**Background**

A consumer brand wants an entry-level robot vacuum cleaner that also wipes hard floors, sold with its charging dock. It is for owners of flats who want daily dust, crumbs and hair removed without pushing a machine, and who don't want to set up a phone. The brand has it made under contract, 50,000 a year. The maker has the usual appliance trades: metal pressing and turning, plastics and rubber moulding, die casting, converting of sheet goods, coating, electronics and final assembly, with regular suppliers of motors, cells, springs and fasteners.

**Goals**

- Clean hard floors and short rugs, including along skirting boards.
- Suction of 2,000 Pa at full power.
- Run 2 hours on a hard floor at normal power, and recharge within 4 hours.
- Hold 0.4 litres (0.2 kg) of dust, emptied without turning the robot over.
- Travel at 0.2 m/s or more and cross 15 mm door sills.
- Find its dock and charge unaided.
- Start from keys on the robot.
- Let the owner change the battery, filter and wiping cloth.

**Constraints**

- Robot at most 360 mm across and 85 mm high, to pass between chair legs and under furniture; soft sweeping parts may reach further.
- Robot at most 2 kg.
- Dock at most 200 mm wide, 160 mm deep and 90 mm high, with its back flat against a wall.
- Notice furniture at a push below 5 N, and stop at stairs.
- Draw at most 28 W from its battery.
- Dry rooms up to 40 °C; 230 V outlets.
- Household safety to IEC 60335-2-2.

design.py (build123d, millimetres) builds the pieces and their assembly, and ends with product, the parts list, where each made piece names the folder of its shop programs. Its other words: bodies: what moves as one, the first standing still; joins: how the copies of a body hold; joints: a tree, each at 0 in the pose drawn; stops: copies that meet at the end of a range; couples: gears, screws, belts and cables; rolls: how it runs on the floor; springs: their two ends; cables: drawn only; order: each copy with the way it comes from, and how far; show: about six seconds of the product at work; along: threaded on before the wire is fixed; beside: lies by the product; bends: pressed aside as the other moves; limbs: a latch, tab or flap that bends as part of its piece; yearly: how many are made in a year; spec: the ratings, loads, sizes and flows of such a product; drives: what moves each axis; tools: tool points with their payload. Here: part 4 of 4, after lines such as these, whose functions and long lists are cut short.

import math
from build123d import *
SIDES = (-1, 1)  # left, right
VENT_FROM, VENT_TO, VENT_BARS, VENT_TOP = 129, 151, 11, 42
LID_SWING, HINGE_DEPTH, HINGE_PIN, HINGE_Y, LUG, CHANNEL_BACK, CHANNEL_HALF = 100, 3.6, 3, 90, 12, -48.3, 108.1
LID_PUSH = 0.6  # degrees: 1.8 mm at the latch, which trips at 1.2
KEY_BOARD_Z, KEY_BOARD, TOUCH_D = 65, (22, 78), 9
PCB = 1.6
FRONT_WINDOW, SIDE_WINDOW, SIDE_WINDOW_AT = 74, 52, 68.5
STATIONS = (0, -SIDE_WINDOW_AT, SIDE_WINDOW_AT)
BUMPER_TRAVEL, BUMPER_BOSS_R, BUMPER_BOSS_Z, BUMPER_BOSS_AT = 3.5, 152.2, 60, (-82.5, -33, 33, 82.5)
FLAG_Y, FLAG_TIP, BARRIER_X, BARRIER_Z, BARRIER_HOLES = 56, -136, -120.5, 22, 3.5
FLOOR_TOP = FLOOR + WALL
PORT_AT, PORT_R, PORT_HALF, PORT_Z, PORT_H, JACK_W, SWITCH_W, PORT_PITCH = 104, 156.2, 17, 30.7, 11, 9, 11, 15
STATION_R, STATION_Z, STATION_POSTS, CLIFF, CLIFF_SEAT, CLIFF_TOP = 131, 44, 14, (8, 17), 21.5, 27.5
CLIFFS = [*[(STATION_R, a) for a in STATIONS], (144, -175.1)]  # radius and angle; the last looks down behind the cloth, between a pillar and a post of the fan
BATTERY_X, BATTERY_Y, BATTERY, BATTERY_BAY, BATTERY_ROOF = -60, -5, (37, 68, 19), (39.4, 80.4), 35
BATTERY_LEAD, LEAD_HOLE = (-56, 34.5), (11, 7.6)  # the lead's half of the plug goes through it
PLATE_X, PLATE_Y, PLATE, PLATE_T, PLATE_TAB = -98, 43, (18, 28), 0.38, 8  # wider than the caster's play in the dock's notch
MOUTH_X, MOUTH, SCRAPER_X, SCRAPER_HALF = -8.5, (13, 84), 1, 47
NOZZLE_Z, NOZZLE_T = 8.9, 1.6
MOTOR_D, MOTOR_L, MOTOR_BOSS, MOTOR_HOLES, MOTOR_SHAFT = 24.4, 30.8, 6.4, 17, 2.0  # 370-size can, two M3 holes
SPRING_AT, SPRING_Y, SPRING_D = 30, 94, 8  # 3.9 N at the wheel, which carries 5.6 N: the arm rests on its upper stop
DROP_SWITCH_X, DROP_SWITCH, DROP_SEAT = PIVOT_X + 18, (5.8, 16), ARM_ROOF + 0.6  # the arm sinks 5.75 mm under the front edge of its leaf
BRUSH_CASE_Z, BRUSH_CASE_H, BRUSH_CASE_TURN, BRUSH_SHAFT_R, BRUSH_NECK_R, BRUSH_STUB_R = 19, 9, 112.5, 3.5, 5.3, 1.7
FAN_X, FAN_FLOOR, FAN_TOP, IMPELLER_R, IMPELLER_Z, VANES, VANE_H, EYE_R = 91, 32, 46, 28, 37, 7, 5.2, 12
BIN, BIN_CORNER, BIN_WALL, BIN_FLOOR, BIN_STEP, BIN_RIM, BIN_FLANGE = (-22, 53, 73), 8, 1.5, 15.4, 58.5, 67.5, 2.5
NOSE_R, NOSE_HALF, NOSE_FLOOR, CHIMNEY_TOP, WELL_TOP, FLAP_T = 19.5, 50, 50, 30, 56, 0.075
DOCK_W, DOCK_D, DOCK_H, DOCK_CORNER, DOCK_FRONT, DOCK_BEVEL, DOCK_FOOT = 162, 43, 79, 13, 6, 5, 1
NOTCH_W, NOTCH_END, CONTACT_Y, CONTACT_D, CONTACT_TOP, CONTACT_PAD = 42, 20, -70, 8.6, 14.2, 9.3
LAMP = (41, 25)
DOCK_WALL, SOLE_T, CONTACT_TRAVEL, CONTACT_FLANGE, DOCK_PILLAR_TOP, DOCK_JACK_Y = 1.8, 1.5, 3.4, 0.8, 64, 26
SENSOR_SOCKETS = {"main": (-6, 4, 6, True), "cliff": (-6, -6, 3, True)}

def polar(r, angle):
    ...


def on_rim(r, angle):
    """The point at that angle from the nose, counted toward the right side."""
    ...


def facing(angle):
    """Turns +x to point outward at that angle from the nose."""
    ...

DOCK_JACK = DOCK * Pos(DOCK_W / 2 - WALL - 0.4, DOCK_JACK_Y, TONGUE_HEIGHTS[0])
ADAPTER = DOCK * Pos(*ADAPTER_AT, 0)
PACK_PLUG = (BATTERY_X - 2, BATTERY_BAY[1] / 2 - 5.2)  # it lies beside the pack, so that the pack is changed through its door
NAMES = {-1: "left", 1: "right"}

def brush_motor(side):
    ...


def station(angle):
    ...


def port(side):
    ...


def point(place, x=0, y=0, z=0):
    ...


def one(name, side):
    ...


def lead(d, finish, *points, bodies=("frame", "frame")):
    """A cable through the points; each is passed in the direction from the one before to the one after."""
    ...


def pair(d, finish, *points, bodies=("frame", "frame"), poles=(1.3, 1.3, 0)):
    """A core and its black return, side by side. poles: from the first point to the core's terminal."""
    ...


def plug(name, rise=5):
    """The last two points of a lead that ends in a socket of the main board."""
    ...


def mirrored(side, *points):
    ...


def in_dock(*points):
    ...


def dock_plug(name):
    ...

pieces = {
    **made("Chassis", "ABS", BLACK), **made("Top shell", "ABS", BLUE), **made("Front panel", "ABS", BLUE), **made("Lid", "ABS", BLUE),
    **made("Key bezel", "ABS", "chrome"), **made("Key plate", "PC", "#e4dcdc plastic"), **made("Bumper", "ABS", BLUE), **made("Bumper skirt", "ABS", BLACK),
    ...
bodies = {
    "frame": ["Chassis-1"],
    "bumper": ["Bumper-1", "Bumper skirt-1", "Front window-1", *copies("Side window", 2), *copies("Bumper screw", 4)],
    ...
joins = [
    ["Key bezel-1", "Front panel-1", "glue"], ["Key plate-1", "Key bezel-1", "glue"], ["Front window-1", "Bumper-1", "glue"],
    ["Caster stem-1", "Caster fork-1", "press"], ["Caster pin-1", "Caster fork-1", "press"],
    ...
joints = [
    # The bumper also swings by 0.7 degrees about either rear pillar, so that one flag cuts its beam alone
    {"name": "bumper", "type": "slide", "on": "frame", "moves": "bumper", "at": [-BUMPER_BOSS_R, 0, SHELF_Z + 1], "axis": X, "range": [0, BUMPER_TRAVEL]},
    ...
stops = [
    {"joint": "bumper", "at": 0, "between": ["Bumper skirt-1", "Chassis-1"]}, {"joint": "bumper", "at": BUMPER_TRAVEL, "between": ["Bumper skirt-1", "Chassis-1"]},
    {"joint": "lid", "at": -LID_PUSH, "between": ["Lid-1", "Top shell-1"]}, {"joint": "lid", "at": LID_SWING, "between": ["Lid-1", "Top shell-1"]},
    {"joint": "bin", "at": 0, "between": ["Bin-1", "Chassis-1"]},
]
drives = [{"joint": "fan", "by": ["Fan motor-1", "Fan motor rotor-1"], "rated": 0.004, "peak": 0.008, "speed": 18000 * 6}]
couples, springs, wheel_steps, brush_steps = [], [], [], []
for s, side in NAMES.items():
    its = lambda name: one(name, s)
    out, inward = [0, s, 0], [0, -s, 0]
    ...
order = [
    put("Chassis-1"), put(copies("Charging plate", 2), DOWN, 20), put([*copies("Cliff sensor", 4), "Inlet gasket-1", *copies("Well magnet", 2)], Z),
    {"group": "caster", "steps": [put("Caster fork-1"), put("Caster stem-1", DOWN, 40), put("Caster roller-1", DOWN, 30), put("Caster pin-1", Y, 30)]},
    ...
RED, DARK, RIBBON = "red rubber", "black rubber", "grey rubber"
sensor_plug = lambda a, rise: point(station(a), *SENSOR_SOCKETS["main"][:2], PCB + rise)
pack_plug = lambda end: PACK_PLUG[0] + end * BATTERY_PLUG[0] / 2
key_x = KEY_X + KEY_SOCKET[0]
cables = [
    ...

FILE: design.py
    *pair(1.3, RED, (pack_plug(1), PACK_PLUG[1], 18.5), (-47, 35.5, 20.5), (-46, 35, 27), (*BATTERY_LEAD, BATTERY_ROOF), (-53, 35.5, 42.5), (-43, 36, 42.5),
          (-37.5, 29, 42), (-33, 3, 42), (-27.3, -3, 48), (-27.5, -2, 55), (-31, 5, 59.5), *plug("battery"), poles=(0, 2, 0)),
    *pair(1.3, RED, (FAN_X - 11, -8.4, 24), (74, -14, 24), (64, -34, 25), (62, -62, 38), (54, -76, 50), (38, -78.3, 52), (-16, -78.3, 52), (-28, -66, 53), (-31, -32, 59), *plug("fan")),
    # The rear cliff sensor's lead passes under the fan, then below the fan's own lead
    *pair(1.1, RIBBON, *[point(facing(CLIFFS[-1][1]), CLIFFS[-1][0], 0, z) for z in (CLIFF_TOP, CLIFF_TOP + 3)], (133, -18, 27), (112, -28, 24), (90, -25, 24), (74, -26, 25),
          (68, -40, 27), (67, -62, 37), (57, -78, 46.5), (38, -77.8, 49), (-16, -77.8, 49), (-28, -66, 50), (-32.5, -43, 55), *plug("rear cliff")),
    *pair(1.2, RED, point(port(-1), -11, 0, 5.5), point(port(-1), -14, 0, 5.5), (40, 132, 41), (53, 126, 46), (56, 95, 50), (45, 78.5, 50.5), (-16, 78.3, 50.5), (-28, 66, 52), (-31, 41, 58), *plug("jack")),
    *pair(1.4, RED, point(port(1), -11, 0, 5.5), point(port(1), -14, 0, 5.5), (50, 131, 41), (57, 118, 48), (58, 95, 53), (45, 78.5, 53.5), (-16, 78.3, 53.5), (-27, 66, 55), (-28.5, 34, 60), *plug("switch")),
    # The key lead lies in a loop of 180 mm, so that it is plugged in with the top lifted
    *pair(1.2, RIBBON, (key_x, 0, KEY_BOARD_Z), (key_x, 0, KEY_BOARD_Z - 2), (-96, 11, 60), (-89, 26, 60), (-68, 28, 60), (-59, 14, 60), (-59, -14, 60), (-68, -28, 60),
          (-90, -28, 60), (-101, -22, 59.5), *plug("keys", 4)),
    *pair(1.3, RIBBON, sensor_plug(0, 0), sensor_plug(0, 6), (-117, -2, 60), *plug("front sensors")),
    lead(1.2, RED, (PLATE_X - 12, PLATE_Y, FLOOR_TOP + PLATE_T), (-110.5, PLATE_Y - 1, 19), (-113, 34, 34), (-113.5, 26, 50), (-110.5, 22, 58), *plug("plates")),
    lead(1.2, DARK, (PLATE_X - 12, -PLATE_Y, FLOOR_TOP + PLATE_T), (-110.5, 1 - PLATE_Y, 19), (-113, -28, 33), (-114, 0, 36), (-113.5, 9, 50), (-110.5, 12, 58), *plug("plates")),
    *[core for a in STATIONS for core in pair(
        1.1, RIBBON, point(facing(a), STATION_R, 0, CLIFF_TOP), point(facing(a), STATION_R, 0, CLIFF_TOP + 3),
        point(station(a), *SENSOR_SOCKETS["cliff"][:2], -5), point(station(a), *SENSOR_SOCKETS["cliff"][:2], 0))],
    *[cable for s, side in NAMES.items() for cable in (
        *pair(1.3, "blue rubber", *mirrored(s, (-47.6, 50, 37), (-47.6, 50, 41), (-48, 53, 52), (-48, 46, 61)), *plug(f"{side} wheel", 6), bodies=(f"{side} arm", "frame"), poles=(1.8, 0, 0)),
        *pair(0.9, "green rubber", *mirrored(s, (DROP_SWITCH_X, SPRING_Y, DROP_SEAT + 3.7), (-30, 92, 62), (-36, 82, 62), (-48, 62, 62), (-58, 45, 60)), *plug(f"{side} drop"), poles=(0, 4, 0)),
        *pair(1.1, RED, point(brush_motor(s), z=-MOTOR_L - 1.2), *mirrored(s, (-90.5, 44, 62.3), (-87.5, 39.5, 59.5)), *plug(f"{side} brush", 4), poles=polar(9, -s * BRUSH_CASE_TURN)),
        *pair(1, "yellow rubber", *mirrored(s, (BARRIER_X - 5.5, FLAG_Y, BARRIER_Z + PCB), (-125.5, 55.5, 30), (-117, 49, 47), (-104, 42, 59)), *plug(f"{side} bump")),
        *pair(1.3, RIBBON, sensor_plug(s * SIDE_WINDOW_AT, 0), sensor_plug(s * SIDE_WINDOW_AT, 6), *mirrored(s, (-60, 116, 57), (-70, 99, 55), (-69, 60, 58), (-72, 45, 60)), *plug(f"{side} sensors")),
        lead(1.2, RED if s > 0 else DARK, *in_dock((s * (PLATE_Y - 3.6), CONTACT_Y + 4, 6.8), (s * 38, CONTACT_Y + 8, 5.4), (s * 37, CONTACT_Y + 19, 4), (s * 36, -35, 4.4), (s * 30, 2, 6), (s * 8, 24, 6.5), (s, 30, 12),
                                                   (s - 12, 36, 28), (s - 26, 38.4, 50), (s - 27, 34.8, 56), *dock_plug("contacts")), bodies=(f"{side} dock contact", "frame")))],
    *pair(1.2, RED, *in_dock((67.6, DOCK_JACK_Y, 18.5), (65, DOCK_JACK_Y + 0.5, 19.5), (62, 33, 29), (48, 35, 50), (34, 33, 59), *dock_plug("supply"))),
    *pair(0.9, RED, *in_dock((*LAMP, DOCK_H - 11.5), (*LAMP, DOCK_H - 14), (32, 23, 60), (21, 27, 58.5), *dock_plug("lamp")), poles=(1.3, 0, 0)),
    lead(3.5, DARK, point(DOCK_JACK, 9.5, 0, PORT_H / 2 + 18), point(DOCK_JACK, 9.5, 0, PORT_H / 2 + 25), *in_dock((88, 38, 57), (88, 53, 48), (86, 65, 28), (74, 79, 15)),
         point(ADAPTER, 52, 0, 12), point(ADAPTER, 40, 0, 12)),
]

product = {
    "name": "Robot vacuum cleaner with charging dock",
    "yearly": 50000,
    "pieces": pieces, "bodies": bodies, "joins": joins, "joints": joints, "stops": stops, "couples": couples, "drives": drives, "springs": springs,
    # The air lifts the flap, a film that curls rather than turning on a hinge
    "limbs": [{"name": "flap", "of": "Bin flap-1", "box": [[-MOUTH[0] / 2, -50, -1], [12, 50, 1]], "at": [MOUTH_X - MOUTH[0] / 2, 0, CHIMNEY_TOP + FLAP_T], "axis": [0, -1, 0], "range": [0, 70]}],
    "bends": [[one("Drop switch lever", s), one("Wheel gear case", s)] for s in SIDES],
    # The scraper, the tufts and the cloth slide on the floor
    "rolls": {"along": [-1, 0, 0], "wheels": [["left wheel", "Tyre-1"], ["right wheel", "Tyre-2"], ["caster roller", "Caster roller-1"]]},
    "tools": [{"on": "Bin-1", "at": [(BIN[0] + BIN[1]) / 2, 0, (BIN_FLOOR + BIN_STEP) / 2], "payload_kg": 0.2}],  # 0.4 litres of dust
    "beside": ["Dock sole-1", "Adapter-1"],  # the dock is a unit of its own that stands against a wall, where the adapter is plugged in
    "cables": cables,
    "order": order,
    "show": [
        {"move": {"roll": 220, "left brush": 1440, "right brush": 1440, "fan": 7200, "flap": 60}, "seconds": 2.2, "steady": True},
        {"move": {"bumper": BUMPER_TRAVEL}, "seconds": 0.3},
        {"move": {"bumper": 0, "roll": 150, "left brush": 2160, "right brush": 2160, "fan": 10800, "flap": 0}, "seconds": 1},
        {"move": {"lid": -LID_PUSH}, "seconds": 0.2}, {"move": {"lid": LID_SWING}, "seconds": 0.8}, {"move": {"bail": 90}, "seconds": 0.4},
        {"move": {"bin": 60}, "seconds": 0.7}, {"move": {"bin": 0}, "seconds": 0.5}, {"move": {"bail": 0}, "seconds": 0.3}, {"move": {"lid": 0}, "seconds": 0.7},
    ],
    "spec": {
        "grams": 1590 + 220,
        "volts": 7.4, "watts": 28, "run_hours": 2,
        # From the mouth to the left grille; its narrowest way is the flat gap over the filter
        "flows": [{"of": "air", "bar": 0.02, "in": [MOUTH_X, 0, NOZZLE_Z], "out": [*[round(v) for v in on_rim(150, -(VENT_FROM + VENT_TO) / 2)], FAN_FLOOR], "open": {"flap": 60}, "bore": 3}],
    },
}
